Dairies that pack fresh mozzarella need a soft-fingered gripper for their pick-and-place robots. It must lift wet, easily marked pieces from the line and set them into packs without bruising them or letting them ride up into the tool. The same gripper must handle every size of the range, because the line changes size several times a shift.

The gripper is hosed down every day with hot, high-pressure jets, so it must leave no open crevice above the food. Everything that touches cheese must suit food contact. Worn fingers are changed by the line's own fitter, with hand tools and with the gripper still on the robot.

The cell supplies controlled pressure and vacuum through one tube, and has no spare electrical lines at the wrist. This is a middle-priced product: buyers pay for hygiene and uptime, but compare offers.

| Item | Target or limit |
|---|---|
| Yearly volume | 150 grippers |
| Pieces, round | 30 to 90 mm across, 20 to 50 mm high |
| Greatest load, dry, held at rest | 1.38 kg |
| Largest piece, wet | lifted at 5 m/s² |
| Pace | 60 picks a minute |
| Finger life | 5 million picks |
| Size, fingers at rest | at most 180 mm across, 185 mm below the robot face |
| Mass | at most 800 g |
| Cleaning | IP69K, water at 80 °C |
| Robot face | ISO 9409-1-50-4-M6: four M6 on a 50 mm circle; 31.5 mm centring ring and 6 mm pin stay on the robot |
| Air | -0.3 to +1.2 bar, 10 mm tube, G1/4 port |

# The design

**What the cheese asks of the fingers**

1. **Two loads set the grip.** The 1.38 kg load weighs 13.5 N. I assume a friction of 0.7 on dry product and 0.3 on wet. The largest piece, 90 across and 50 high, has 318 cm³ and about 0.33 kg. Lifted at 5 m/s² it needs 0.33 × 14.8 = 4.9 N.

2. **Three fingers.** Dry, each of three must press with 13.5 / (3 × 0.7) = 6.4 N. Two would need 9.6 N each, more than the finger below gives. Four would ease the load, but add about 41 g and another opening to seal. Three also centre a ball, and leave gaps for the posts of a stop plate.

3. **A folded back and a thick gripping wall.** A smooth tube must stretch to bend; folds open first. Each finger has six folds at 11.8 mm pitch with 2 mm walls. Its 6 mm gripping wall keeps its length, so pressure curls the finger inward and vacuum spreads it. Seven grooves, 2.7 deep, leave 3.3 mm lands that act as hinges. There are no pivots to clean.

4. **Torque at the root.** The need is 6.4 N × 0.098 m = 0.63 N·m. With the finger straight, I estimate 7.7 N at the lip at 1.2 bar and set its peak a tenth lower, at 0.68 N·m or 6.94 N. Three then hold 3 × 6.94 × 0.7 = 14.6 N dry and 6.2 N wet. The dry margin is only 8 percent.

5. **Travel.** The lips are 27.6 wide, so three of them meet at a radius of 13.8 / √3 = 8 mm. That closes well inside a 30 mm piece. At 16° of spread they clear a circle of about 115 mm, some 12 mm a side round the foot of the largest piece, and about 2 at the top of a straight-sided one.

**Keeping the cheese down**

6. **A stop plate on three posts.** Its underside is 58 mm above the fingertips, 8 mm above the tallest piece. Flats 25 mm from the axis clear the closing fingers. It is milled from extruded PA12, because a sintered face would bring pores to the cheese. The screw holes are blind, with 2 mm of plastic left below them.

**A housing without crevices, under 800 g**

7. **PA12, sintered and hollow.** Dome, lower plate and neck come to about 320 g by estimate. The same shapes in aluminium would weigh 2.7 times that, 0.86 kg, and break the mass limit alone. Injection moulds are hard to repay at 150 a year, and could not core the closed air ring. Skins and radial ribs are 3 mm. Faces that seal or take screws are milled, and pores are sealed.

8. **Fingers clamped between two halves.** Fingers pushed onto barbs would leave a gap at the food side. Here each finger hangs through a D-shaped window by a 3 mm flange in a 3 mm recess. A 1 mm bead on the flange makes 4 mm of silicone close to 3, a squeeze of a quarter. A spigot on the dome fills the finger's mouth. The window's lowest 3 mm press the collar, 2 mm thick at its sides and back, onto it by 0.5, so the joint closes flush with the underside.

9. **Air inside the dome.** One G1/4 port feeds a 6 mm ring passage at radius 51, which opens into a chamber over each finger. Outside hoses to three fingers would trap dirt. The supply tube enters a smooth stainless elbow, sealed round the tube at its mouth and again at its swivel. A plain push-in elbow costs less, but is open round its release ring. The weight-saving pockets stay outside the air circuit. Air on the area inside one bead, 1,170 mm² × 0.12 MPa, parts the halves with at most 140 N. With the bead's own push I estimate 320 N a finger.

10. **Water runs off.** The dome slopes at 12°, and the screws stand on blended mounds. The rim gasket is 2 mm silicone of 30 Shore A, squeezed to 1.5 and standing 0.5 proud of the rim. It bears on a land 0.8 wide, so that small screws can squeeze it.

**Steel under every screw**

11. **No screw preload through plastic.** Polyamide creeps, and hot washing speeds that up. At the six M3 rim screws, the four M4 neck screws and the four robot bolts, steel sleeves carry the clamping. The rim and neck sleeves stand on the heads of threaded inserts.

12. **Posts that are also bolts.** Each 316 post has a 14 mm body and a 7.8 mm stem that passes through both halves, 30 mm in all. An M5 screw draws its washer onto the stem's end. The halves are held between that washer and the post's shoulder. Post seals close from 3 to 2.4 mm.

**Reaching the robot's bolts**

13. **A separate neck.** The M5 seats lie at radius 30, under the 31.5 mm radius of the robot flange. In one piece with the dome, that flange would bar the cutter from above. The neck is 38 across and 25 high, and four M4 screws hold it from inside its well.

14. **Scoops for a ring spanner.** The dome blocks a straight driver from below. Four scoops, 14.5 across, admit the 13.6 mm flange of an M6 bolt and a spanner from the side. They leave a neck wall of 2.75 mm, but only 2 mm at the bottom corner of the centring recess. Under 5 N·m, about 2 g sideways with the full load at the tips, a ring with a 2 mm wall all round sees 5,000 / 1,670 = 3.0 MPa. The notch at that corner, fatigue and heat are not in this sum and have still to be worked out.

**How each piece is made**

- Finger: silicone of 60 Shore A, moulded over a one-piece core and blown off warm. It is the only piece whose shape needs a mould, and 450 a year share it.
- Dome, lower plate, neck: PA12 powder, then milling; the dome's port is tapped.
- Stop plate: milled. Posts: turned, with a milled hexagon, tumbled and passivated.
- Gaskets and post seals: cut from silicone sheet.
- Bought: hygienic collar screws with bonded washers, neck screws, inserts, sleeves, a 34 × 1.5 EPDM O-ring for the robot face, and a hygienic stainless elbow for the 10 mm tube. There are no cables.

**Assembly, from the fingers up**

1. Blow the powder out of the ring passage and wash the pieces. Fit inserts and sleeves.
2. Set the lower plate in a ring nest. Pass each wetted finger down through its window.
3. Stretch the rim gasket round the deck, lower the dome and tighten the rim screws crosswise.
4. Build stop plate, seals and posts as one unit. Push its stems up through the housing and fit the M5 screws.
5. Fit the elbow, the neck gasket and the neck. Test for leaks at +1.2 and -0.3 bar.

To change fingers on the robot, the fitter undoes the three M5 screws from the side and takes off the stop unit. The six rim screws then free the lower plate with its fingers.

**Check against the brief**

- Volume: met; one mould and otherwise no large tooling.
- Piece sizes: met for height, with 58 mm under the stop plate. Opening and closing fit by geometry, but how far the air bends the fingers, and their grip on real cheese, are to be tested.
- Bruising and riding up: to be tested. The pressure that holds each size without marking it has to be found, and a piece 20 high can rise 38 mm before it meets the stop plate.
- 1.38 kg dry, at rest: to be tested. The estimate gives 14.6 against 13.5 N with the fingers straight, on a piece about 62 mm across; curled onto a narrower one, they press less, and the 8 percent is soon gone. The buyer must say how wide this load is; if narrower, the finger needs more force. The same load slips when wet or lifted briskly. The brief asks for neither, and the largest piece weighs a quarter of it, but the operating manual must warn of it.
- Largest piece, wet, at 5 m/s²: to be tested; the same estimate gives 6.2 against 4.9 N.
- 60 picks a minute: to be tested. At an expected 215°/s, full travel of 44° takes 0.2 s each way.
- 5 million picks: to be tested.
- Size at rest: met, 163 across and 166 high. Fully spread fingers reach about 190 across, which the robot's path must allow.
- Mass: met, 717 g specified. That is my sum of the pieces, so the first one is weighed.
- IP69K at 80 °C: to be tested. The rim bows between its screws, and I estimate only about 5 percent of gasket squeeze left there when hot and aged. This is the weakest seal, so the rim must be made stiffer or its screws set closer before release.
- No open crevice above the food: missed in one place, to be put right before release. The 34 mm O-ring lies inside the 50 mm bolt circle, so water enters the joint outside it. The neck needs a seal at its flange's outer edge and sealing washers under the four robot bolts; the model has neither yet. The room for them has to be worked out, and may widen the flange: only 1.7 mm of it is left outside the bolts' sleeves, and the bolt heads already reach 0.3 past its edge.
- Food contact: silicone, PA12 and 316 chosen for it; certificates to be confirmed for each grade.
- Robot face: met, with four clearance holes for M6 bolts on a 50 mm circle, a 31.5 H7 recess and a 6 H7 pin hole. The bolts are slow to fit: each starts tilted past the waist, and the spanner swings through a short arc.
- Air supply and port: met, with a G1/4 port and an elbow made for 10 mm tube and -0.3 to +1.2 bar.
- Finger change on the robot: met, with 8 and 5.5 mm spanners; one M5 screw sits tightly between the neck and the port boss.
- Price: not costed.

design.py (build123d, millimetres) builds the pieces and their assembly, and ends with product, the parts list, where each made piece names the folder of its shop programs. Its other words: bodies: what moves as one, the first standing still; joins: how the copies of a body hold; joints: a tree, each at 0 in the pose drawn; flexible: thin and springy; order: each copy with the way it comes from, and how far; show: about six seconds of the product at work; stands: false if it is held, hung or bolted down; mounted: what a wall, door or bench holds; flexes: a piece that bends as the hinge; part_of: the larger machine; limbs: a latch, tab or flap that bends as part of its piece; carries: the load of its use; yearly: how many are made in a year; spec: the ratings, loads, sizes and flows of such a product; drives: what moves each axis; tools: tool points with their payload; tolerances: datums, sizes and fits that matter, by piece.

FILE: design.py
"""Soft gripper for mozzarella: three silicone bellows fingers in a wash-down housing of sintered polyamide."""
import functools
import math
from collections import namedtuple

from build123d import *


Section = namedtuple("Section", "front back half")  # of a finger
Screw = namedtuple("Screw", "d pitch length across_flats head_h collar_d washer_t")
Insert = namedtuple("Insert", "d pitch length hole head_d head_t")
Sleeve = namedtuple("Sleeve", "bore seat length")

# ---- Layout. Azimuths run anticlockwise from +X; heights count from the fingertips.
FINGER_AT = (90, 210, 330)
POST_AT = (30, 150, 270)
RIM_SCREW_AT = sorted(FINGER_AT + POST_AT)
PORT_AT = 30
GRIP_R = 34.5  # axis to the gripping faces
POST_R = 30
RIM_SCREW_R = 76
AIR_R = 51  # port, ring passage and finger mouths
HOUSING_R = 81
EDGE_R = 4
WALL = 3  # skins and ribs of the housing
PLAY = 0.3  # a side, on sintered fits
SLIP = 0.05  # a side, in washers and the tube socket
LEAD = 0.6  # lead-in chamfers

# ---- Finger, of 60 Shore A. X runs outward from the gripping face, Z up from the tip.
FINGER_L = 100
FINGER_W = 30
SHOULDER = 5.5  # the flat sides end and the elliptic back begins
CORNER_R = 1.5
FOLD_PITCH = 11.8
FIRST_VALLEY_Z = 94.6
VALLEY_DEPTHS = (21.5, 19.3, 18, 17, 16.4, 16)
CREST_DEPTHS = (33.4, 32.5, 31.7, 30.7, 29.9, 29)
VALLEY_R, CREST_R, FLANK = 1, 3.4, 78  # flank: degrees from the finger's length
WAIST = 0.3  # a side, at each valley
FOLD_WALL = 2
GRIP_WALL = 6
GROOVE_DEPTH, GROOVE_R, GROOVE_FLANK = 2.7, 2, 42
ROOT = Section(-1.5, 34, 17.5)  # the collar
ROOT_FLARE_H = 11
ROOT_STEP = 0.3  # the collar stands proud of the bellows
MOUTH = Section(4.7, 32, 15.5)
COLLAR_SQUEEZE, COLLAR_BAND = 0.5, 3  # the window presses the collar onto the dome's spigot, and so seals flush with the food side
LIP_W, LIP_T = 2.3, 3  # the root flange, as thick as its recess is deep
BEAD_H, BEAD_FOOT, BEAD_CREST = 1, 1.8, 0.6  # the flange seals on this bead, which is soft enough for the halves to close on
TIP_ROWS = [  # z, front, back, half width
    (25, 0, 24.9, 15), (22.5, 0, 21.1, 15), (20.5, 0, 17.7, 15), (18.6, 0, 15.2, 14.9),
    (16.8, 0, 13.6, 14.8), (14.5, 0, 12.7, 14.6), (12, 0, 12.5, 14.4), (10, 0, 12.5, 14.3), (8, -0.2, 12.5, 14.2),
    (6, -1.1, 12.5, 14.1), (4, -2.4, 12.5, 14), (2, -3.3, 12.5, 13.9), (0, -3.6, 12.5, 13.8)]
TIP_ROOM_ROWS = [(27, 23.6, 12.8), (25, 20.7, 12.8), (22.5, 16.9, 12.8), (20.5, 13.9, 12.7), (18.8, 12, 12.4), (17, 10.6, 12)]  # z, back, half width
TIP_BACK, TIP_ANGLE, TIP_H, WEDGE_R, TIP_R = 2.5, 35, 16, 2, 1  # the wedge behind the lip
CLOSE, SPREAD = 14, 30  # degrees of the chord from root to tip: the lips meet; full vacuum
OPEN = 16  # part vacuum, for a ball: the lips clear a circle of 115
CURL_Z = FIRST_VALLEY_Z - 3 * FOLD_PITCH  # middle of the bellows
CURL_IN, CURL_OUT = 12.5, 10  # degrees of the bend that fall there; the root takes the rest

# ---- Gaskets and seals: sheet thickness, and the gap that their hard stops leave
GASKET_T, GASKET_GAP, GASKET_PROUD = 2, 1.5, 0.5
GASKET_STRETCH = 0.3  # on the radius: the rim gasket clings to the deck, which backs it against a jet
SEAL_T, SEAL_GAP, SEAL_D = 3, 2.4, 13.8

# ---- Fasteners. Every screw is drawn tight on steel: head, washer, sleeve or post, and the head of an insert.
# So no preload passes through polyamide, and none pulls at an insert.
INNER_SCREW = Screw(5, 0.8, 12, 8, 5.8, 11, 1)  # 2 N m
RIM_SCREW = Screw(3, 0.5, 16, 5.5, 3.7, 7, 0.5)  # 0.5 N m
NECK_SCREW = Screw(4, 0.7, 16, 3, 4, 9, 0.8)  # 1.5 N m
RIM_INSERT = Insert(3, 0.5, 6.3, 4, 5.5, 0.6)
NECK_INSERT = Insert(4, 0.7, 9, 5.6, 7.1, 0.8)
STOP_INSERT = Insert(6, 1, 9, 8, 9.5, 1.3)
INSERT_ROOM, INSERT_PLAY = 1, 0.2  # under an insert, and across its head
RIM_SLEEVE, NECK_SLEEVE = Sleeve(3.2, 4.4, 10), Sleeve(4.3, 5.6, 8)  # compression limiters
SLEEVE_PRESS, SLEEVE_LEAD = 0.08, 0.15
FLUSH = 0.05  # each way, on the milled faces that the neck's sleeves end flush with, and on its gasket's seat

# ---- Lower plate
PLATE_T = 12
SEAT_H = PLATE_T - GASKET_GAP  # the gasket's seat, level with the heads of the inserts
DECK_R = RIM_SCREW_R + RIM_SLEEVE.seat / 2 + SLIP  # hard stop for the dome and pilot for the gasket
POCKET_R = 71
SEAL_LAND_W, RELIEF_DEPTH = 0.8, 0.8  # the gasket is squeezed on the land and bulges into the relief behind it
INSERT_PAD_D = 9  # the relief stops short of each insert
LIP_ROOM = 1.4  # for the flange to bulge into
SEAT_WALL = 2.5  # round a flange's recess
BOSS_D = 15  # round a post's stem
TIE_W = 5  # ring rib that ties the flanges' seats to the posts
HUB_D, PILOT_D, PILOT_H = 20, 14, 5
PEG_D, PEG_R, PEG_AT, PEG_BOSS_D = 6, 62, 270, 12  # clocks the dome

# ---- Dome
DOME_RIM_H = 5.2
DOME_SLOPE = 12
DOME_H = 29
NECK_R = 19
NECK_FOOT_R = 6.5
LEDGE_T = 5  # backs the fingers' flanges; the dome is hollow above it
LAND_R = 15  # hard stop for the neck
INNER_SEAT_H, INNER_SEAT_D, INNER_BLEND_R = 18, 11.2, 5
INNER_MOUND_H, INNER_MOUND_SPREAD = 5, 6
RIM_SEAT_H, RIM_SEAT_D, RIM_BLEND_R = RIM_SLEEVE.length - GASKET_GAP, 7.4, 4
RIM_MOUND = ((0, 0), (5.5, 4))  # drop under the seat, spread
PORT_H, PORT_BOSS_D, PORT_EDGE_R = 22.2, 25, 1
G14_D, G14_PITCH = 13.16, 1.337  # G1/4 to ISO 228
PORT_BORE, PORT_THREAD_L = 11.8, 13  # tapped in the boss itself; drawn at the core size, as it is sintered, so that the tap has stock
RING_D, RING_Z = 6, 5.7
SPIGOT_H, SPIGOT_WALL = 11, 2.5
CHAMBER_RIM = 2  # an air chamber's wall, beyond its spigot
KEY_D, KEY_H, KEY_FLAT = 10, 4, 3.5  # pilot with a flat, under the neck

# ---- Neck, with the robot face to ISO 9409-1-50-4-M6. The face is flat, as on a tool changer: the mounting kit, which stays with the robot, centres it.
# The kit is a centring ring 31.5 h7 x 9 (5 in this recess, 4 in the robot's), a pin 6 x 8, and four flange bolts ISO 4162 M6x12 (8 across flats, flange 13.6)
NECK_H = 25
FLANGE_R, FLANGE_T = 31.5, 5
FLANGE_PCD, FLANGE_HOLE_AT = 50, (0, 90, 180, 270)
SCOOP_D, SCOOP_H, SCOOP_TAPER, SCOOP_END_D = 14.5, 7, 5, 11  # room for a bolt's flange and a ring spanner, which comes from the side
FLANGE_SLEEVE = Sleeve(6.4, 9.5, FLANGE_T)  # takes the bolt's 8 N m straight to the robot; the bolt's flange overlaps it
CENTRING_D, CENTRING_DEPTH = 31.5, 5  # H7
PIN_D, PIN_DEPTH, PIN_AT = 6, 4, 45  # H7, blind, so that the pin can't drop out
FACE_RING_BORE, FACE_RING_CORD = 34, 1.5  # seals the well against the robot, inside the bolts and the pin
FACE_GROOVE_D, FACE_GROOVE_W, FACE_GROOVE_DEPTH = 34.3, 2, 1.15  # inner diameter
NECK_BORE_D, NECK_FLOOR = 30, NECK_SLEEVE.length
NECK_SCREW_R, NECK_SCREW_AT = 10, (45, 135, 225, 315)

# ---- Posts and stop plate
POST_D, POST_SPAN = 14, 30
POST_SPIGOT_D = 10.8  # inside a seal
POST_STEM_D, POST_STEM_H = 7.8, PLATE_T + INNER_SEAT_H  # up through plate and dome to the screw's washer
POST_HEX_AF, POST_HEX_H = 7, 5  # for a nut driver
POST_BORE, POST_BORE_DEPTH, POST_THREAD_L, DRILL_POINT = 4.2, 42, 14, 140  # drilled deep for a light tool
POST_STUD_L, POST_RELIEF_D, POST_RELIEF_W = 8, 4.5, 2  # 4 N m and threadlocker, so that the screw above always undoes first
POST_CHAMFER, POST_EDGE, POST_ROOT_R = 0.3, 0.2, 0.3
STOP_D, STOP_T, STOP_FLAT, STOP_EDGE, STOP_CORNER_R = 76, 12, 25, 0.4, 3

# ---- Hygienic elbow, G1/4 for 10 mm tube
STUD_L, STUD_BORE = 10, 8  # 1.5 N m: its O-ring seals, not the thread
ELBOW_AF, ELBOW_COLLAR_H, ELBOW_HEX_TOP = 17, 2, 7.8
ELBOW_AXIS_H, ELBOW_KNEE_R, ELBOW_BORE = 20.2, 5.8, 7.5
SWIVEL = ((8.3, 0), (8.3, 7.4), (ELBOW_KNEE_R, 9.6))  # radius, height over the hexagon; wide enough at the foot for a second face seal
SOCKET_FLARE, SOCKET_EDGE = (5.8, 8.4), 0.4  # from the stud's axis
STEM_D, STEM_H, BARB = 11, 6, 0.5  # the body swivels on the stud's stem
SOCKET_D, SOCKET_END, TUBE_D, TUBE_DEPTH = 17, 23, 10, 16
TUBE_SEAL_D, TUBE_SEAL_T, TUBE_GRIP = 14, 3, 0.2  # flush with the socket's end; the grip is a side, on the tube
STUD_GROOVE_W, STUD_GROOVE_H, STUD_CORD = 1.4, 0.8, 1

# ---- Heights in the product
PLATE_Z = FINGER_L
DOME_Z = PLATE_Z + PLATE_T
NECK_Z = DOME_Z + DOME_H
STOP_TOP_Z = PLATE_Z - POST_SPAN
LIP_Z = DOME_Z - LIP_T

UP = (Align.CENTER, Align.CENTER, Align.MIN)
DOWN = (Align.CENTER, Align.CENTER, Align.MAX)


def polar(r, azimuth, z=0):
    """A place on a circle about the tool axis, its X pointing outward."""
    return Rot(0, 0, azimuth) * Pos(r, 0, z)


def circle_of(r, azimuths, z=0):
    return [polar(r, a, z) for a in azimuths]


def dome_height(r):
    return DOME_RIM_H + (HOUSING_R - r) * math.tan(math.radians(DOME_SLOPE))


def d_face(front, back, half, grow=0):
    """A finger's D section: flat front, short flat sides, half an ellipse for the back."""
    front, back, half, corner = front - grow, back + grow, half + grow, CORNER_R + max(grow, 0)
    shoulder = max(SHOULDER, front + corner + 0.5)
    with BuildSketch(mode=Mode.PRIVATE) as section:
        with BuildLine():
            FilletPolyline((shoulder, half), (front, half), (front, -half), (shoulder, -half), radius=corner)
            EllipticalCenterArc((shoulder, 0), back - shoulder, half, start_angle=-90, arc_size=180)
        make_face()
    return section.face()


def bellows_bands(wall):
    """The folds from the root to the last crest, for the skin (wall 0) or the room inside.
    A band is a crest, a flank or a valley: rows of (z, front, back, half width)."""
    top, crests = FIRST_VALLEY_Z + FOLD_PITCH / 2, (ROOT.back - ROOT_STEP, *CREST_DEPTHS)

    def arc(z, depth, r, waist, steps=range(-3, 4)):
        rows = []
        for turn in (math.radians(FLANK * k / 3) for k in steps):
            height = z - abs(r) * math.sin(turn)
            flare = max(1 - (top - height) / ROOT_FLARE_H, 0)
            front = GRIP_WALL if wall else (ROOT.front + ROOT_STEP) * flare**3
            half = FINGER_W / 2 - wall - waist + (ROOT.half - ROOT_STEP - FINGER_W / 2) * flare**1.5
            rows.append((height, front, depth - wall + r * (1 - math.cos(turn)), half))
        return rows

    bands = [arc(top, crests[0], wall - CREST_R, 0, range(4))]
    for k, depth in enumerate(VALLEY_DEPTHS):
        z = FIRST_VALLEY_Z - k * FOLD_PITCH
        valley = arc(z, depth, VALLEY_R + wall, WAIST)
        crest = arc(z - FOLD_PITCH / 2, crests[k + 1], wall - CREST_R, 0, range(-3, 3 if k == len(VALLEY_DEPTHS) - 1 else 4))
        bands += [[bands[-1][-1], valley[0]], valley, [valley[-1], crest[0]], crest]
    return bands


def lofted(bands, tail):
    """One solid through the D sections of all bands; the tail runs on from the last one."""
    bands = [*bands, [bands[-1][-1], *tail]]
    first, *rest = [Solid.make_loft([(Pos(0, 0, z) * d_face(*size)).outer_wire() for z, *size in band]) for band in bands]
    return first.fuse(*rest, glue=True)


@functools.cache
def root_bead():
    """Sealing bead round the top of the flange, over the middle of its seat."""
    outside, inside = ([Pos(0, 0, LIP_Z + LIP_T + z) * d_face(*ROOT, (LIP_W + side * width) / 2) for z, width in ((0, BEAD_FOOT), (BEAD_H, BEAD_CREST))]
                       for side in (1, -1))
    with BuildPart(mode=Mode.PRIVATE) as bead:
        loft(outside, ruled=True)
        loft(inside, ruled=True, mode=Mode.SUBTRACT)
    return bead.part


@functools.cache
def finger_skin():
    """The finger's outside, as a solid."""
    bellows, bead = lofted(bellows_bands(0), TIP_ROWS), root_bead()
    collar, lip = Pos(0, 0, FINGER_L) * d_face(*ROOT), Pos(0, 0, LIP_Z) * d_face(*ROOT, LIP_W)
    with BuildPart(mode=Mode.PRIVATE) as skin:
        add(bellows)
        with BuildSketch(Plane.XZ):  # wedge behind the tip
            run = TIP_H * math.tan(math.radians(TIP_ANGLE))
            Polygon((TIP_BACK - run, -TIP_H), (TIP_BACK + run, -TIP_H), (TIP_BACK + run, TIP_H), align=None)
        extrude(amount=FINGER_W, both=True, mode=Mode.SUBTRACT)
        wedge = skin.faces().filter_by(GeomType.PLANE).sort_by(Axis.Z)[1]
        fillet(wedge.edges().sort_by(Axis.Z)[1:], WEDGE_R)
        fillet(skin.faces().sort_by(Axis.Z)[0].edges(), TIP_R)
        with BuildSketch(Plane.XZ):  # a groove across the gripping face behind each valley, and one above the tip
            with Locations(*[(0, FIRST_VALLEY_Z - k * FOLD_PITCH) for k in range(len(VALLEY_DEPTHS) + 1)]):
                add(groove_face())
        extrude(amount=FINGER_W, both=True, mode=Mode.SUBTRACT)
        extrude(collar, LIP_Z - FINGER_L, dir=(0, 0, 1))
        extrude(lip, LIP_T, dir=(0, 0, 1))
        add(bead)
    return skin.part


def groove_face():
    """A vee with a round bottom, cut into x > 0."""
    flank = math.radians(GROOVE_FLANK)
    apex = GROOVE_DEPTH + GROOVE_R * (1 / math.sin(flank) - 1)
    mouth = ROOT.front - ROOT_STEP
    half = (apex - mouth) * math.tan(flank)
    with BuildSketch(mode=Mode.PRIVATE) as groove:
        Polygon((apex, 0), (mouth, half), (mouth, -half), align=None)
        fillet(groove.vertices().sort_by(Axis.X)[-1], GROOVE_R)
    return groove.face()


@functools.cache
def finger_room():
    """The air room: a chamber in each fold, joined along the gripping wall, and the mouth."""
    bands = bellows_bands(FOLD_WALL)
    chambers, top = lofted(bands, [(z, GRIP_WALL, back, half) for z, back, half in TIP_ROOM_ROWS]), bands[0][0][0]
    mouth = Pos(0, 0, top) * d_face(*MOUTH)
    with BuildPart(mode=Mode.PRIVATE) as room:
        add(chambers)
        extrude(mouth, LIP_Z + LIP_T + 5 - top, dir=(0, 0, 1))
    return room.part


def make_finger():
    skin, room = finger_skin(), finger_room()
    with BuildPart() as finger:
        add(skin)
        add(room, mode=Mode.SUBTRACT)
    return finger.part


def finger_places(z=0):
    return circle_of(GRIP_R, FINGER_AT, z)


@functools.cache
def housing_ribs():
    """Plan of what stays solid through both halves: hub, bosses and ribs."""
    with BuildSketch(mode=Mode.PRIVATE) as ribs:
        Circle(HUB_D / 2)
        with Locations(*circle_of(POST_R, POST_AT)):
            Circle(BOSS_D / 2)
        with Locations(polar(PEG_R, PEG_AT)):
            Circle(PEG_BOSS_D / 2)
        with Locations(*circle_of(0, POST_AT)):
            Rectangle(RIM_SCREW_R, WALL, align=(Align.MIN, Align.CENTER))
    return ribs.sketch


@functools.cache
def housing_lands():
    """Plan of where the halves bear on each other: those ribs, the flanges' seats, and the ring that ties them."""
    ribs, seat = housing_ribs(), d_face(*ROOT, LIP_W + LIP_ROOM + SEAT_WALL)
    with BuildSketch(mode=Mode.PRIVATE) as lands:
        Circle(POST_R + TIE_W / 2)
        Circle(POST_R - TIE_W / 2, mode=Mode.SUBTRACT)
        add(ribs)
        with Locations(*finger_places()):
            add(seat)
    return lands.sketch


def insert_hole(size):
    """Blind hole for a heat-set insert, downward from z = 0. The seat of its head leads it in."""
    with BuildPart(mode=Mode.PRIVATE) as hole:
        Cylinder(size.hole / 2, size.length + INSERT_ROOM, align=DOWN)
        Cylinder((size.head_d + INSERT_PLAY) / 2, size.head_t, align=DOWN)
    return hole.part


def bore(d, depth, lead=LEAD):
    """A flat-bottomed hole, downward from z = 0, with a chamfer at its mouth."""
    with BuildPart(mode=Mode.PRIVATE) as hole:
        with BuildSketch(Plane.XZ):
            Polygon((0, 0), (0, -depth), (d / 2, -depth), (d / 2, -lead), (d / 2 + lead, 0), align=None)
        revolve(axis=Axis.Z)
    return hole.part


@functools.cache
def finger_window():
    """Narrowest at the underside, and nowhere wider than the collar but for its lead-in."""
    floor = LIP_Z - PLATE_Z
    rows = [(0, -COLLAR_SQUEEZE), (COLLAR_BAND, -COLLAR_SQUEEZE), (floor - LEAD / 2, 0), (floor, LEAD / 2)]
    return Solid.make_loft([(Pos(0, 0, z) * d_face(*ROOT, grow)).outer_wire() for z, grow in rows], ruled=True)


def make_lower_plate():
    """Holds the fingers in three D windows. Z = 0 is its underside."""
    lands, window, recess = housing_lands(), finger_window(), d_face(*ROOT, LIP_W + LIP_ROOM)
    rim_screws = circle_of(RIM_SCREW_R, RIM_SCREW_AT)
    with BuildPart() as plate:
        Cylinder(HOUSING_R, SEAT_H, align=UP)
        fillet(plate.edges().sort_by(Axis.Z)[0], EDGE_R)
        with Locations((0, 0, SEAT_H)):
            Cylinder(DECK_R, GASKET_GAP, align=UP)
        chamfer(plate.edges().sort_by(Axis.Z)[-1], LEAD / 2)
        with BuildSketch(Plane.XY.offset(SEAT_H)):  # relief inside the sealing land
            Circle(HOUSING_R - SEAL_LAND_W)
            Circle(DECK_R, mode=Mode.SUBTRACT)
            with Locations(*rim_screws):
                Circle(INSERT_PAD_D / 2, mode=Mode.SUBTRACT)
        extrude(amount=-RELIEF_DEPTH, mode=Mode.SUBTRACT)
        with BuildSketch(Plane.XY.offset(SEAT_H)):  # the deck is notched for each sleeve; the insert lies wholly below
            with Locations(*rim_screws):
                notch = RIM_INSERT.head_d + INSERT_PLAY + 2 * SLIP
                SlotCenterPoint((notch / 2, 0), (0, 0), notch)
        extrude(amount=GASKET_GAP, mode=Mode.SUBTRACT)
        with BuildSketch(Plane.XY.offset(WALL)):  # dry pockets, for a light tool
            Circle(POCKET_R)
            add(lands, mode=Mode.SUBTRACT)
        extrude(amount=PLATE_T, mode=Mode.SUBTRACT)
        with BuildSketch(Plane.XY.offset(LIP_Z - PLATE_Z)):
            with Locations(*finger_places()):
                add(recess)
        extrude(amount=PLATE_T, mode=Mode.SUBTRACT)
        with Locations(*finger_places()):
            add(window, mode=Mode.SUBTRACT)
        with Locations(*circle_of(POST_R, POST_AT)):
            Cylinder(POST_STEM_D / 2 + PLAY, PLATE_T, align=UP, mode=Mode.SUBTRACT)
        with Locations(*circle_of(RIM_SCREW_R, RIM_SCREW_AT, SEAT_H)):
            add(insert_hole(RIM_INSERT), mode=Mode.SUBTRACT)
        with Locations((0, 0, PLATE_T)):
            add(bore(PILOT_D + 2 * PLAY, PILOT_H + 1), mode=Mode.SUBTRACT)
        with Locations(polar(PEG_R, PEG_AT, PLATE_T)):
            add(bore(PEG_D + 2 * PLAY, PILOT_H + 1), mode=Mode.SUBTRACT)
    return plate.part


def spigot_bore():
    return d_face(*MOUTH, -SPIGOT_WALL)


@functools.cache
def dome_pockets():
    """Hollows under the skin: dry pockets inside the ring passage, and an air chamber over each finger, into which that passage opens.
    The rim is solid, so that it keeps the gasket squeezed between its screws."""
    ribs, lands, chamber, chamber_wall = housing_ribs(), housing_lands(), spigot_bore(), d_face(*MOUTH, CHAMBER_RIM)
    stub_r, skin = NECK_R - 2 * WALL, WALL / math.cos(math.radians(DOME_SLOPE))
    with BuildPart(mode=Mode.PRIVATE) as pockets:
        for z, solid in ((0, lands), (LEDGE_T, ribs)):
            with BuildSketch(Plane.XY.offset(z)):
                Circle(AIR_R - RING_D / 2 - WALL)
                with Locations(polar(AIR_R, PORT_AT)):
                    Circle(PORT_BOSS_D / 2, mode=Mode.SUBTRACT)
                add(solid, mode=Mode.SUBTRACT)
                Circle(PILOT_D / 2 - WALL)
                with Locations(*finger_places()):
                    add(chamber_wall, mode=Mode.SUBTRACT)
                    add(chamber)
            extrude(amount=DOME_H - z)
        with BuildSketch(Plane.XZ):
            Polygon((0, 0), (POCKET_R, 0), (POCKET_R, dome_height(POCKET_R) - skin), (stub_r, dome_height(stub_r) - skin), (0, dome_height(stub_r) - skin), align=None)
        revolve(axis=Axis.Z, mode=Mode.INTERSECT)
    return pockets.part


@functools.cache
def rim_mound():
    """Seat of a rim screw: it spreads sideways and inward, and stays inside the rim."""
    with BuildPart(mode=Mode.PRIVATE) as mound:
        for drop, spread in RIM_MOUND:
            with BuildSketch(Plane.XY.offset(-drop)):
                with Locations((-spread, 0)):
                    Ellipse(RIM_SEAT_D / 2 + spread, RIM_SEAT_D / 2 + 0.9 * spread, rotation=180)
        loft()
    return mound.part


def key_face(grow=0):
    with BuildSketch(mode=Mode.PRIVATE) as key:
        Circle(KEY_D / 2 + grow)
        with Locations((KEY_FLAT + grow, 0)):
            Rectangle(KEY_D, KEY_D, align=(Align.MIN, Align.CENTER), mode=Mode.SUBTRACT)
    return key.face()


def make_dome():
    """The upper housing, with the air port and the ring passage. Z = 0 is its underside."""
    pockets, mound, stub_h = dome_pockets(), rim_mound(), DOME_H - GASKET_GAP
    spigot, cup = d_face(*MOUTH), spigot_bore()
    with BuildPart() as dome:
        with BuildSketch(Plane.XZ) as profile:
            Polygon((0, 0), (HOUSING_R, 0), (HOUSING_R, DOME_RIM_H), (NECK_R, dome_height(NECK_R)), (NECK_R, stub_h),
                    (LAND_R, stub_h), (LAND_R, DOME_H - LEAD / 2), (LAND_R - LEAD / 2, DOME_H), (0, DOME_H), align=None)
            fillet(profile.vertices().group_by(Axis.X)[-1].sort_by(Axis.Y)[-1], EDGE_R)
            fillet(profile.vertices().filter_by_position(Axis.X, NECK_R - 0.1, NECK_R + 0.1).sort_by(Axis.Y)[0], NECK_FOOT_R)
        revolve(axis=Axis.Z)
        # Each screw stands on a blended mound, so that water runs off it
        with Locations(*circle_of(POST_R, POST_AT, INNER_SEAT_H)):
            Cone(INNER_SEAT_D / 2 + INNER_MOUND_SPREAD, INNER_SEAT_D / 2, INNER_MOUND_H, align=DOWN)
        fillet(dome.edges(Select.NEW), INNER_BLEND_R)
        with Locations(*circle_of(RIM_SCREW_R, RIM_SCREW_AT, RIM_SEAT_H)):
            add(mound)
        fillet(dome.edges(Select.NEW), RIM_BLEND_R)
        with Locations(polar(AIR_R, PORT_AT, WALL)):
            Cylinder(PORT_BOSS_D / 2, PORT_H - WALL, align=UP)
        fillet(dome.faces(Select.LAST).filter_by(Plane.XY).sort_by(Axis.Z)[-1].edges(), PORT_EDGE_R)
        add(pockets, mode=Mode.SUBTRACT)
        # Spigots back the finger collars; pilots and the peg locate the plate and the neck
        with BuildSketch():
            with Locations(*finger_places()):
                add(spigot)
        extrude(amount=-SPIGOT_H)
        chamfer([e for f in dome.faces().group_by(Axis.Z)[0] for e in f.edges()], LEAD)
        with BuildSketch():
            with Locations(*finger_places()):
                add(cup)
        extrude(amount=-SPIGOT_H, mode=Mode.SUBTRACT)
        Cylinder(PILOT_D / 2, PILOT_H, align=DOWN)
        with Locations(polar(PEG_R, PEG_AT)):
            Cylinder(PEG_D / 2, PILOT_H, align=DOWN)
        chamfer(dome.edges().filter_by_position(Axis.Z, -PILOT_H - 0.1, -PILOT_H + 0.1).filter_by(GeomType.CIRCLE), LEAD)
        Cylinder(PILOT_D / 2 - WALL, PILOT_H, align=DOWN, mode=Mode.SUBTRACT)
        extrude(Pos(0, 0, DOME_H) * key_face(), KEY_H, dir=(0, 0, 1))
        chamfer(dome.faces().sort_by(Axis.Z)[-1].edges(), LEAD)
        # Air: ring passage and tapped port
        with Locations((0, 0, RING_Z)):
            Torus(AIR_R, RING_D / 2, mode=Mode.SUBTRACT)
        with Locations(polar(AIR_R, PORT_AT, PORT_H)):
            Cylinder(PORT_BORE / 2, PORT_H - RING_Z + 1, align=DOWN, mode=Mode.SUBTRACT)
        # Holes for the posts' stems, the sleeves and the inserts
        with Locations(*circle_of(POST_R, POST_AT)):
            add(bore(POST_STEM_D + 2 * PLAY, INNER_SEAT_H), rotation=(180, 0, 0), mode=Mode.SUBTRACT)
        with Locations(*circle_of(RIM_SCREW_R, RIM_SCREW_AT)):
            add(bore(RIM_SLEEVE.seat, RIM_SEAT_H, LEAD / 2), rotation=(180, 0, 0), mode=Mode.SUBTRACT)
        with Locations(*circle_of(NECK_SCREW_R, NECK_SCREW_AT, DOME_H)):
            add(insert_hole(NECK_INSERT), mode=Mode.SUBTRACT)
    return dome.part


def scoop():
    """Room under the flange for one bolt, downward from z = 0; it runs out in the waist."""
    with BuildPart(mode=Mode.PRIVATE) as room:
        with BuildSketch(Plane.XZ):
            end = -SCOOP_H - SCOOP_TAPER
            Polygon((0, 0), (0, end), (SCOOP_END_D / 2, end), (SCOOP_D / 2, -SCOOP_H), (SCOOP_D / 2, 0), align=None)
        revolve(axis=Axis.Z)
    return room.part


def make_neck():
    """Adapter to the robot, ISO 9409-1-50-4-M6; the M6 bolts go in from below. Z = 0 is its underside."""
    under = NECK_H - FLANGE_T
    flare = FLANGE_R - NECK_R
    with BuildPart() as neck:
        with BuildSketch(Plane.XZ) as profile:
            with BuildLine():
                Polyline((FLANGE_R, under), (FLANGE_R, NECK_H), (0, NECK_H), (0, 0), (NECK_R, 0), (NECK_R, under - flare))
                RadiusArc((NECK_R, under - flare), (FLANGE_R, under), flare)
            make_face()
            fillet(profile.vertices().group_by(Axis.X)[-1], LEAD)
            with Locations((FACE_GROOVE_D / 2, NECK_H)):
                Rectangle(FACE_GROOVE_W, FACE_GROOVE_DEPTH, align=(Align.MIN, Align.MAX), mode=Mode.SUBTRACT)
        revolve(axis=Axis.Z)
        with Locations((0, 0, NECK_H)):
            add(bore(CENTRING_D, CENTRING_DEPTH, LEAD / 2), mode=Mode.SUBTRACT)
            Cylinder(NECK_BORE_D / 2, NECK_H - NECK_FLOOR, align=DOWN, mode=Mode.SUBTRACT)
        with Locations(*circle_of(FLANGE_PCD / 2, FLANGE_HOLE_AT, under)):
            add(scoop(), mode=Mode.SUBTRACT)
        with Locations(*circle_of(FLANGE_PCD / 2, FLANGE_HOLE_AT, NECK_H)):
            add(bore(FLANGE_SLEEVE.seat, FLANGE_T, LEAD / 2), mode=Mode.SUBTRACT)
        with Locations(polar(FLANGE_PCD / 2, PIN_AT, NECK_H)):
            add(bore(PIN_D, PIN_DEPTH, LEAD / 2), mode=Mode.SUBTRACT)
        extrude(key_face(PLAY), KEY_H + 1, dir=(0, 0, 1), mode=Mode.SUBTRACT)
        chamfer(neck.faces().sort_by(Axis.Z)[0].inner_wires()[0].edges(), LEAD / 2)
        with Locations(*circle_of(NECK_SCREW_R, NECK_SCREW_AT)):
            add(bore(NECK_SLEEVE.seat, NECK_FLOOR, LEAD / 2), rotation=(180, 0, 0), mode=Mode.SUBTRACT)
    return neck.part


@functools.cache
def stop_outline():
    """A disc with a flat toward each finger."""
    with BuildSketch(mode=Mode.PRIVATE) as outline:
        Circle(STOP_D / 2)
        with Locations(*circle_of(STOP_FLAT, FINGER_AT)):
            Rectangle(STOP_D, STOP_D, align=(Align.MIN, Align.CENTER), mode=Mode.SUBTRACT)
        fillet(outline.vertices(), STOP_CORNER_R)
    return outline.face()


def make_stop_plate():
    """Keeps the cheese from riding up. Z = 0 is its top; the underside is closed and smooth."""
    outline = stop_outline()
    with BuildPart() as stop:
        extrude(outline, STOP_T, dir=(0, 0, -1))
        chamfer(stop.edges().filter_by(Plane.XY), STOP_EDGE)
        with Locations(*circle_of(POST_R, POST_AT)):
            add(insert_hole(STOP_INSERT), mode=Mode.SUBTRACT)
    return stop.part


def make_post():
    """Screwed into the stop plate, at z = 0. Its spigots limit the squeeze of the seals; its stem takes the inner screw and that screw's preload."""
    top = POST_SPAN + POST_STEM_H
    with BuildPart() as post:
        with BuildSketch(Plane.XZ) as profile:
            for d, z0, z1 in ((STOP_INSERT.d, -POST_STUD_L, -POST_RELIEF_W), (POST_RELIEF_D, -POST_RELIEF_W, 0), (POST_SPIGOT_D, 0, POST_SPAN),
                              (POST_D, SEAL_GAP, POST_SPAN - SEAL_GAP), (POST_STEM_D, POST_SPAN, top)):
                with Locations((0, z0)):
                    Rectangle(d / 2, z1 - z0, align=Align.MIN)

            def corners(d, *heights):
                return [v for v in profile.vertices() if abs(v.X - d / 2) < 0.01 and any(abs(v.Y - z) < 0.01 for z in heights)]

            fillet(corners(POST_SPIGOT_D, SEAL_GAP, POST_SPAN - SEAL_GAP) + corners(POST_STEM_D, POST_SPAN), POST_ROOT_R)
            chamfer(corners(POST_SPIGOT_D, 0, POST_SPAN) + corners(POST_D, SEAL_GAP, POST_SPAN - SEAL_GAP), POST_EDGE)
            chamfer(corners(POST_STEM_D, top), POST_CHAMFER)
            chamfer(corners(STOP_INSERT.d, -POST_STUD_L), LEAD)
        revolve(axis=Axis.Z)
        with BuildSketch(Plane.XY.offset(top)):
            Circle(POST_D / 2)
            RegularPolygon(POST_HEX_AF / 2, 6, major_radius=False, mode=Mode.SUBTRACT)
        extrude(amount=-POST_HEX_H, mode=Mode.SUBTRACT)
        with Locations((0, 0, top)):
            Cylinder(INNER_SCREW.d / 2, POST_THREAD_L, align=DOWN, mode=Mode.SUBTRACT)
            CounterSinkHole(POST_BORE / 2, INNER_SCREW.d / 2 + POST_EDGE, POST_BORE_DEPTH, counter_sink_angle=90)
        with Locations((0, 0, top - POST_BORE_DEPTH)):
            Cone(0, POST_BORE / 2, POST_BORE / 2 / math.tan(math.radians(DRILL_POINT / 2)), align=DOWN, mode=Mode.SUBTRACT)
    return post.part


def make_post_seal():
    with BuildPart() as seal:
        with BuildSketch():
            Circle(SEAL_D / 2)
            Circle(POST_SPIGOT_D / 2, mode=Mode.SUBTRACT)
        extrude(amount=SEAL_T)
    return seal.part


def make_rim_gasket():
    with BuildPart() as gasket:
        with BuildSketch():
            Circle(HOUSING_R + GASKET_PROUD)
            Circle(DECK_R - GASKET_STRETCH, mode=Mode.SUBTRACT)
        extrude(amount=GASKET_T)
    return gasket.part


def make_neck_gasket():
    with BuildPart() as gasket:
        with BuildSketch():
            Circle(NECK_R + GASKET_PROUD)
            Circle(LAND_R + PLAY, mode=Mode.SUBTRACT)
        extrude(amount=GASKET_T)
    return gasket.part


# ---- Bought parts
def hexagon_head(af, z0, z1, edge):
    """A hexagon with flats on X, its corners turned off at both ends."""
    corner = af / math.sqrt(3)
    with BuildPart(mode=Mode.PRIVATE) as head:
        with BuildSketch(Plane.XY.offset(z0)):
            RegularPolygon(corner, 6, rotation=30)
        extrude(amount=z1 - z0)
        with BuildSketch(Plane.XZ):
            inner, outer = af / 2 - 0.2, corner + 0.1
            Polygon((0, z0), (inner, z0), (outer, z0 + edge), (outer, z1 - edge), (inner, z1), (0, z1), align=None)
        revolve(axis=Axis.Z, mode=Mode.INTERSECT)
    return head.part


def collar_screw(size):
    """Hygienic screw: a tall polished hexagon on a collar. Z = 0 is the face under the collar."""
    collar_h, edge = size.d / 5, size.d / 10
    with BuildPart() as screw:
        Cylinder(size.d / 2, size.length, align=DOWN)
        chamfer(screw.edges().sort_by(Axis.Z)[0], edge)
        Cone(size.collar_d / 2, size.collar_d / 2 - edge, collar_h, align=UP)
        add(hexagon_head(size.across_flats, collar_h / 4, size.head_h, edge))
    return screw.part


def captive_washer(size):
    """Bonded sealing washer. Z = 0 is the face under the screw's head. Only its steel core is drawn, not the lips of EPDM on its rim"""
    with BuildPart() as washer:
        Cylinder(size.collar_d / 2, size.washer_t, align=DOWN)
        Cylinder(size.d / 2 + SLIP, size.washer_t, align=DOWN, mode=Mode.SUBTRACT)
    return washer.part


def make_inner_screw():
    return collar_screw(INNER_SCREW)


def make_inner_washer():
    return captive_washer(INNER_SCREW)


def make_rim_screw():
    return collar_screw(RIM_SCREW)


def make_rim_washer():
    return captive_washer(RIM_SCREW)


def make_neck_screw():
    """ISO 4762, M4."""
    with BuildPart() as screw:
        Cylinder(NECK_SCREW.d / 2, NECK_SCREW.length, align=DOWN)
        Cylinder(3.5, NECK_SCREW.head_h, align=UP)
        chamfer([screw.edges().sort_by(Axis.Z)[k] for k in (0, -1)], 0.4)
        with BuildSketch(Plane.XY.offset(NECK_SCREW.head_h)):
            RegularPolygon(NECK_SCREW.across_flats / 2, 6, major_radius=False)
        extrude(amount=-2.2, mode=Mode.SUBTRACT)
    return screw.part


def make_neck_washer():
    return captive_washer(NECK_SCREW)


def threaded_insert(size):
    """Heat-set insert with a head. It is drawn at the size of its hole; its knurls melt 0.3 a side into the wall"""
    with BuildPart() as insert:
        Cylinder(size.hole / 2, size.length, align=DOWN)
        Cylinder(size.head_d / 2, size.head_t, align=DOWN)
        Cylinder(size.d / 2, size.length, align=DOWN, mode=Mode.SUBTRACT)
    return insert.part


def make_rim_insert():
    return threaded_insert(RIM_INSERT)


def make_neck_insert():
    return threaded_insert(NECK_INSERT)


def make_stop_insert():
    return threaded_insert(STOP_INSERT)


def compression_limiter(size):
    """Steel sleeve through a plastic piece, as long as that is thick. Z = 0 is its lower end."""
    with BuildPart() as sleeve:
        Cylinder((size.seat + SLEEVE_PRESS) / 2, size.length, align=UP)
        chamfer(sleeve.edges().filter_by(GeomType.CIRCLE), SLEEVE_LEAD)
        Cylinder(size.bore / 2, size.length, align=UP, mode=Mode.SUBTRACT)
    return sleeve.part


def make_rim_sleeve():
    return compression_limiter(RIM_SLEEVE)


def make_neck_sleeve():
    return compression_limiter(NECK_SLEEVE)


def make_flange_sleeve():
    return compression_limiter(FLANGE_SLEEVE)


def make_face_ring():
    with BuildPart() as ring:
        Torus((FACE_RING_BORE + FACE_RING_CORD) / 2, FACE_RING_CORD / 2)
    return ring.part


def swivel_stem():
    r, top = STEM_D / 2, ELBOW_HEX_TOP + STEM_H
    with BuildPart(mode=Mode.PRIVATE) as stem:
        with BuildSketch(Plane.XZ):
            Polygon((0, ELBOW_HEX_TOP), (r, ELBOW_HEX_TOP), (r, top - 2), (r + BARB, top - 2), (r - BARB, top), (0, top), align=None)
        revolve(axis=Axis.Z)
    return stem.part


def make_elbow_stud():
    """G1/4 stud and hexagon of the elbow. Z = 0 is its sealing face, X the way of the tube."""
    with BuildPart() as stud:
        Cylinder(G14_D / 2, STUD_L, align=DOWN)
        chamfer(stud.edges().sort_by(Axis.Z)[0], LEAD)
        Cylinder(ELBOW_AF / 2 - 0.2, ELBOW_COLLAR_H, align=UP)
        add(hexagon_head(ELBOW_AF, ELBOW_COLLAR_H, ELBOW_HEX_TOP, 0.8))
        add(swivel_stem())
        with Locations((0, 0, ELBOW_COLLAR_H)):
            Cylinder(STUD_BORE / 2, 4 * STUD_L, mode=Mode.SUBTRACT)
        with BuildSketch(Plane.XZ):  # groove of the face seal
            with Locations((G14_D / 2, 0)):
                Rectangle(STUD_GROOVE_W, STUD_GROOVE_H, align=Align.MIN)
        revolve(axis=Axis.Z, mode=Mode.SUBTRACT)
    return stud.part


def make_elbow_seal():
    """O-ring in the stud's face, and another in the foot of the swivel."""
    with BuildPart() as seal:
        with Locations((0, 0, STUD_GROOVE_H / 2)):
            Torus((G14_D + STUD_GROOVE_W) / 2, STUD_CORD / 2)
    return seal.part


def make_elbow_body():
    """Smooth steel body that swivels on the stud. Only its shell is drawn, not the tube's claws or their release"""
    level = Axis((0, 0, ELBOW_AXIS_H), (1, 0, 0))
    with BuildPart() as body:
        with BuildSketch(Plane.XZ):  # swivel and knee
            with BuildLine():
                Polyline((0, ELBOW_AXIS_H + ELBOW_KNEE_R), (0, ELBOW_HEX_TOP), *[(r, ELBOW_HEX_TOP + h) for r, h in SWIVEL], (ELBOW_KNEE_R, ELBOW_AXIS_H))
                RadiusArc((ELBOW_KNEE_R, ELBOW_AXIS_H), (0, ELBOW_AXIS_H + ELBOW_KNEE_R), -ELBOW_KNEE_R)
            make_face()
        revolve(axis=Axis.Z)
        with BuildSketch(Plane.XY.offset(ELBOW_AXIS_H)):  # tube socket
            waist = ELBOW_KNEE_R - 0.2
            Polygon((0, 0), (SOCKET_END, 0), (SOCKET_END, SOCKET_D / 2 - SOCKET_EDGE), (SOCKET_END - SOCKET_EDGE, SOCKET_D / 2),
                    (SOCKET_FLARE[1], SOCKET_D / 2), (SOCKET_FLARE[0], waist), (0, waist), align=None)
        revolve(axis=level)
        add(swivel_stem(), mode=Mode.SUBTRACT)
        with Locations((0, 0, ELBOW_HEX_TOP)):
            Cylinder(STUD_BORE / 2, ELBOW_AXIS_H - ELBOW_HEX_TOP + 2, align=UP, mode=Mode.SUBTRACT)
        with Locations(Plane.YZ.offset(SOCKET_END) * Pos(0, ELBOW_AXIS_H)):
            Cylinder(ELBOW_BORE / 2, SOCKET_END, align=DOWN, mode=Mode.SUBTRACT)
            Cylinder(TUBE_D / 2 + SLIP, TUBE_DEPTH, align=DOWN, mode=Mode.SUBTRACT)
            Cylinder(TUBE_SEAL_D / 2, TUBE_SEAL_T, align=DOWN, mode=Mode.SUBTRACT)
        with BuildSketch(Plane.XZ):  # groove of the swivel's seal
            with Locations((G14_D / 2, ELBOW_HEX_TOP)):
                Rectangle(STUD_GROOVE_W, STUD_GROOVE_H, align=Align.MIN)
        revolve(axis=Axis.Z, mode=Mode.SUBTRACT)
    return body.part


def make_tube_seal():
    """Closes the elbow's mouth round the tube. Z runs along the tube from the body's end."""
    with BuildPart() as seal:
        Cylinder(TUBE_SEAL_D / 2, TUBE_SEAL_T, align=DOWN)
        Cylinder(TUBE_D / 2 - TUBE_GRIP, TUBE_SEAL_T, align=DOWN, mode=Mode.SUBTRACT)
    return seal.part

if __name__ == "__main__":
    finger, post, post_seal = make_finger(), make_post(), make_post_seal()
    inner_screw, inner_washer, rim_screw, rim_washer = make_inner_screw(), make_inner_washer(), make_rim_screw(), make_rim_washer()
    neck_screw, neck_washer, elbow_seal = make_neck_screw(), make_neck_washer(), make_elbow_seal()
    rim_insert, neck_insert, stop_insert = make_rim_insert(), make_neck_insert(), make_stop_insert()
    rim_sleeve, neck_sleeve, flange_sleeve = make_rim_sleeve(), make_neck_sleeve(), make_flange_sleeve()
    gasket_sink, seal_sink = (GASKET_T + GASKET_GAP) / 2, (SEAL_T - SEAL_GAP) / 2
    inner_heads = circle_of(POST_R, POST_AT, DOME_Z + INNER_SEAT_H + INNER_SCREW.washer_t)
    rim_heads = circle_of(RIM_SCREW_R, RIM_SCREW_AT, DOME_Z + RIM_SEAT_H + RIM_SCREW.washer_t)
    neck_heads = circle_of(NECK_SCREW_R, NECK_SCREW_AT, NECK_Z + NECK_FLOOR + NECK_SCREW.washer_t)
    port = polar(AIR_R, PORT_AT, DOME_Z + PORT_H)
    socket = port * Pos(SOCKET_END, 0, ELBOW_AXIS_H) * Rot(0, 90, 0)
    assembly = Compound(children=[
        Pos(0, 0, PLATE_Z) * make_lower_plate(),  # Lower plate-1
        Pos(0, 0, DOME_Z) * make_dome(),  # Dome-1
        Pos(0, 0, NECK_Z) * make_neck(),  # Neck-1
        Pos(0, 0, STOP_TOP_Z) * make_stop_plate(),  # Stop plate-1
        Pos(0, 0, DOME_Z - GASKET_T) * make_rim_gasket(),  # Rim gasket-1
        Pos(0, 0, NECK_Z - gasket_sink) * make_neck_gasket(),  # Neck gasket-1
        *[place * finger for place in finger_places()],  # Finger
        *[place * post for place in circle_of(POST_R, POST_AT, STOP_TOP_Z)],  # Post
        *[place * post_seal for z in (STOP_TOP_Z, PLATE_Z - SEAL_GAP) for place in circle_of(POST_R, POST_AT, z - seal_sink)],  # Post seal
        *[place * Rot(0, 0, -a) * inner_screw for place, a in zip(inner_heads, POST_AT)],  # Inner screw
        *[place * inner_washer for place in inner_heads],  # Inner washer
        *[place * Rot(0, 0, -a) * rim_screw for place, a in zip(rim_heads, RIM_SCREW_AT)],  # Rim screw
        *[place * rim_washer for place in rim_heads],  # Rim washer
        *[place * neck_screw for place in neck_heads],  # Neck screw
        *[place * neck_washer for place in neck_heads],  # Neck washer
        *[place * rim_insert for place in circle_of(RIM_SCREW_R, RIM_SCREW_AT, PLATE_Z + SEAT_H)],  # Rim insert
        *[place * neck_insert for place in circle_of(NECK_SCREW_R, NECK_SCREW_AT, NECK_Z)],  # Neck insert
        *[place * stop_insert for place in circle_of(POST_R, POST_AT, STOP_TOP_Z)],  # Stop insert
        *[place * rim_sleeve for place in circle_of(RIM_SCREW_R, RIM_SCREW_AT, PLATE_Z + SEAT_H)],  # Rim sleeve
        *[place * neck_sleeve for place in circle_of(NECK_SCREW_R, NECK_SCREW_AT, NECK_Z)],  # Neck sleeve
        *[place * flange_sleeve for place in circle_of(FLANGE_PCD / 2, FLANGE_HOLE_AT, NECK_Z + NECK_H - FLANGE_T)],  # Flange sleeve
        Pos(0, 0, NECK_Z + NECK_H - FACE_GROOVE_DEPTH + FACE_RING_CORD / 2) * make_face_ring(),  # Face ring-1
        port * make_elbow_stud(),  # Elbow stud-1
        *[port * Pos(0, 0, z) * elbow_seal for z in (0, ELBOW_HEX_TOP)],  # Elbow seal
        port * make_elbow_body(),  # Elbow body-1
        socket * make_tube_seal(),  # Tube seal-1
    ])


def copies(piece, count, first=1):
    return [f"{piece}-{k}" for k in range(first, first + count)]


def point(r, azimuth, z):
    return [round(v, 3) for v in polar(r, azimuth, z).position]


def threads(d, pitch, length, male=True, at=(0, 0, 0)):
    return [{"male": male, "d": d, "pitch": pitch, "from": list(at), "to": [*at[:2], at[2] - length]}]


def bought_insert(size):
    return {"bought": f"knurled heat-set insert with head M{size.d}x{size.length}, for a hole of {size.hole}, stainless", "material": "stainless steel 303",
            "finish": "stainless steel", "threads": threads(*size[:3], male=False)}


def bought_sleeve(size):
    return {"bought": f"compression limiter, bore {size.bore}, {size.length} long, for a hole of {size.seat}, stainless", "material": "stainless steel 304", "finish": "stainless steel"}


ABOVE, BELOW = [0, 0, 1], [0, 0, -1]
HOUSING_GREY = "#c6cad1 plastic"
ELBOW = "hygienic elbow fitting G1/4 for 10 mm tube, stainless 316, sealed at the swivel and round the tube at its mouth, for -0.3 to +1.2 bar"
INNER_SET = f"hygienic hexagon collar screw M5x{INNER_SCREW.length}, stainless A4, with captive bonded sealing washer and locking patch"
RIM_SET = f"hygienic hexagon collar screw M3x{RIM_SCREW.length}, stainless A4, with captive bonded sealing washer and locking patch"
NECK_SET = f"socket cap screw ISO 4762 M4x{NECK_SCREW.length}, stainless A4, with captive bonded sealing washer and locking patch"
ELBOW_PARTS = ["Elbow stud-1", *copies("Elbow seal", 2), "Elbow body-1", "Tube seal-1"]
FINGERS, CURLS = copies("finger", 3), copies("curl", 3)


def bend(chord):
    """All three fingers at one pressure: each curls at its root and in its middle."""
    curl = chord * (CURL_IN / CLOSE if chord > 0 else CURL_OUT / SPREAD)
    root = chord - curl * CURL_Z / FINGER_L
    return {**dict.fromkeys(FINGERS, round(root, 1)), **dict.fromkeys(CURLS, round(curl, 1))}


# Supply: air only, -0.3 to +1.2 bar from the control box through one 10 mm tube, which ends at the elbow.
# Elbow, G1/4 port, ring passage, three chambers, three fingers. There is no cable, board or sensor; valves and stop circuit belong to the cell.
product = {
    "name": "Soft finger",
    "yearly": 150,
    "pieces": {
        "Finger": {"folder": "finger", "material": "silicone", "finish": "#3a7ca8 plastic", "flexible": True},
        "Dome": {"folder": "dome", "material": "PA12", "finish": HOUSING_GREY, "threads": threads(G14_D, G14_PITCH, PORT_THREAD_L, False, point(AIR_R, PORT_AT, PORT_H))},
        "Lower plate": {"folder": "lower_plate", "material": "PA12", "finish": HOUSING_GREY},
        "Neck": {"folder": "neck", "material": "PA12", "finish": HOUSING_GREY},
        "Stop plate": {"folder": "stop_plate", "material": "PA12", "finish": HOUSING_GREY},
        "Post": {"folder": "post", "material": "stainless steel 316", "finish": "stainless steel",
                 "threads": threads(*STOP_INSERT[:2], POST_STUD_L - POST_RELIEF_W, True, (0, 0, -POST_RELIEF_W))
                 + threads(*INNER_SCREW[:2], POST_THREAD_L, False, (0, 0, POST_SPAN + POST_STEM_H))},
        "Post seal": {"folder": "post_seal", "material": "silicone", "finish": "#35388f plastic"},
        "Rim gasket": {"folder": "rim_gasket", "material": "silicone", "finish": "black rubber"},
        "Neck gasket": {"folder": "neck_gasket", "material": "silicone", "finish": "black rubber"},
        "Inner screw": {"bought": INNER_SET, "material": "stainless steel 316", "finish": "stainless steel", "threads": threads(*INNER_SCREW[:3])},
        "Inner washer": {"bought": INNER_SET, "material": "stainless steel 316", "finish": "stainless steel"},
        "Rim screw": {"bought": RIM_SET, "material": "stainless steel 316", "finish": "stainless steel", "threads": threads(*RIM_SCREW[:3])},
        "Rim washer": {"bought": RIM_SET, "material": "stainless steel 316", "finish": "stainless steel"},
        "Neck screw": {"bought": NECK_SET, "material": "stainless steel 316", "finish": "stainless steel", "threads": threads(*NECK_SCREW[:3])},
        "Neck washer": {"bought": NECK_SET, "material": "stainless steel 316", "finish": "stainless steel"},
        "Rim insert": bought_insert(RIM_INSERT),
        "Neck insert": bought_insert(NECK_INSERT),
        "Stop insert": bought_insert(STOP_INSERT),
        "Rim sleeve": bought_sleeve(RIM_SLEEVE),
        "Neck sleeve": bought_sleeve(NECK_SLEEVE),
        "Flange sleeve": bought_sleeve(FLANGE_SLEEVE),
        "Face ring": {"bought": f"ORING {FACE_RING_BORE}x{FACE_RING_CORD}", "material": "rubber EPDM", "finish": "black rubber"},
        "Elbow stud": {"bought": ELBOW, "material": "stainless steel 316", "finish": "stainless steel", "threads": threads(G14_D, G14_PITCH, STUD_L)},
        "Elbow seal": {"bought": ELBOW, "material": "rubber EPDM", "finish": "black rubber"},
        "Elbow body": {"bought": ELBOW, "material": "stainless steel 316", "finish": "stainless steel"},
        "Tube seal": {"bought": ELBOW, "material": "rubber EPDM", "finish": "black rubber"},
    },
    "bodies": {"housing": ["Lower plate-1"], **{name: [name.capitalize()] for name in FINGERS}},
    "joins": [
        # The inserts are knurled and melted in with a hot tip
        *[[insert, "Lower plate-1", "press"] for insert in copies("Rim insert", 6)],
        *[[insert, "Dome-1", "press"] for insert in copies("Neck insert", 4)],
        *[[insert, "Stop plate-1", "press"] for insert in copies("Stop insert", 3)],
        *[[sleeve, "Dome-1", "press"] for sleeve in copies("Rim sleeve", 6)],
        *[[sleeve, "Neck-1", "press"] for sleeve in copies("Neck sleeve", 4) + copies("Flange sleeve", 4)],
        ["Face ring-1", "Neck-1", "press"],  # stretched onto the inner wall of its groove
        ["Tube seal-1", "Elbow body-1", "press"],
    ],
    # A finger's flange stays clamped, and the finger curls evenly over its six folds until the cheese, the other lips or its own folds stop it.
    "joints": [{"name": name, "type": "hinge", "on": "housing", "moves": name, "at": point(AIR_R, a, PLATE_Z), "axis": point(1, a + 90, 0),
                "range": [-SPREAD, CLOSE], "flexes": name.capitalize()} for name, a in zip(FINGERS, FINGER_AT)],
    "limbs": [{"name": name, "of": finger_name, "box": [[-10, -FINGER_W, -1], [2 * ROOT.back, FINGER_W, CURL_Z]],
               "at": point(GRIP_R + VALLEY_DEPTHS[3] / 2, a, CURL_Z), "axis": point(1, a + 90, 0), "range": [-CURL_OUT, CURL_IN]}
              for name, finger_name, a in zip(CURLS, copies("Finger", 3), FINGER_AT)],
    # Blocked, a lip presses with 5.9 N at 1 bar and 7.7 N at the peak of 1.2 bar, 98 mm from the root: the folds swell and bear on each other,
    # so the force outgrows its first slope of 4.3 N a bar. The ratings lie a tenth under that. The fingers close in 65 ms.
    # Each finger is its own actuator, and one air line moves all three together
    "drives": [{"joint": name, "by": ["Dome-1", name.capitalize()], "rated": 0.52, "peak": 0.68, "speed": round(CLOSE / 0.065)} for name in FINGERS],
    "tools": [{"on": "Stop plate-1", "at": [0, 0, 30], "payload_kg": 1.38}],
    "carries": [{"on": copies("Finger", 3), "newtons": 13.5}],
    # The lower plate starts in a ring nest, through which the fingers hang; their collars go in wet.
    # To change a finger on the robot, undo the three inner screws from the side: stop plate, posts and seals come off as one.
    # The six rim screws then free the lower plate, which keeps its fingers and its gasket.
    "order": [
        {"put": ["Lower plate-1"]},
        {"put": copies("Rim insert", 6), "from": ABOVE, "travel": 12},
        *[{"put": [name.capitalize()], "path": [[0, 0, 85], point(4, a, 0), [0, 0, 35]]} for name, a in zip(FINGERS, FINGER_AT)],
        {"put": ["Rim gasket-1"], "from": ABOVE, "travel": 15},
        {"group": "dome", "steps": [
            {"put": ["Dome-1"]},
            {"put": copies("Neck insert", 4), "from": ABOVE, "travel": 15},
            {"put": copies("Rim sleeve", 6), "from": BELOW, "travel": 12}]},
        {"put": ["@dome"], "from": ABOVE, "travel": 20},
        {"put": copies("Rim screw", 6) + copies("Rim washer", 6), "from": ABOVE, "travel": 25},
        {"group": "stop", "steps": [
            {"put": ["Stop plate-1"]},
            {"put": copies("Stop insert", 3), "from": ABOVE, "travel": 12},
            {"put": copies("Post seal", 3), "from": ABOVE, "travel": 10},
            {"put": copies("Post", 3), "from": ABOVE, "travel": 15},
            {"put": copies("Post seal", 3, 4), "from": ABOVE, "travel": 40}]},
        {"put": ["@stop"], "from": BELOW, "travel": 135},
        {"put": copies("Inner screw", 3) + copies("Inner washer", 3), "from": ABOVE, "travel": 20},
        {"put": ELBOW_PARTS, "from": ABOVE, "travel": 15},
        {"put": ["Neck gasket-1"], "from": ABOVE, "travel": 15},
        {"group": "neck", "steps": [
            {"put": ["Neck-1"]},
            {"put": copies("Neck sleeve", 4), "from": BELOW, "travel": 12},
            {"put": copies("Flange sleeve", 4), "from": ABOVE, "travel": 8},
            {"put": ["Face ring-1"], "from": ABOVE, "travel": 5}]},
        {"put": ["@neck"], "from": ABOVE, "travel": 15},
        {"put": copies("Neck screw", 4) + copies("Neck washer", 4), "from": ABOVE, "travel": 35},
    ],
    "show": [
        {"move": bend(-OPEN), "seconds": 1},
        {"move": bend(CLOSE / 2), "seconds": 0.8},
        {"move": bend(CLOSE / 2 + 1), "seconds": 1},
        {"move": bend(-SPREAD), "seconds": 0.8},
        {"move": bend(CLOSE), "seconds": 1.4},
        {"move": bend(0), "seconds": 1},
    ],
    "tolerances": {
        "Neck": {"features": [{"at": at, "place": FLUSH} for at in (
            [0, 0, NECK_FLOOR], point(NECK_BORE_D / 2, 0, 0), point((FLANGE_PCD - SCOOP_END_D) / 2, 0, NECK_H - FLANGE_T))]},
        "Dome": {"features": [{"at": at, "place": FLUSH} for at in (point(NECK_SCREW_R, 0, DOME_H), point((LAND_R + NECK_R) / 2, 0, DOME_H - GASKET_GAP))]},
    },
    "stands": False,
    "mounted": ["Neck-1"],
    "part_of": "pick-and-place robot",
    "spec": {
        "grams": 717,
        "size": [2 * (HOUSING_R + GASKET_PROUD), 2 * (HOUSING_R + GASKET_PROUD), NECK_Z + NECK_H],
        "ip": 69,  # IP69K
        "mates": [["Neck-1", f"PCD {FLANGE_PCD}"], ["Dome-1", "G1/4"]],
        "loads": [{"in": name, "bar": 1.2} for name in ["Dome-1", *copies("Finger", 3)]],
        "flows": [{"of": "air", "bar": 1.2, "in": point(AIR_R + SOCKET_END - 2, PORT_AT, DOME_Z + PORT_H + ELBOW_AXIS_H),
                   "out": point(GRIP_R + 10, a, 30), "bore": 5} for a in FINGER_AT],
    },
}
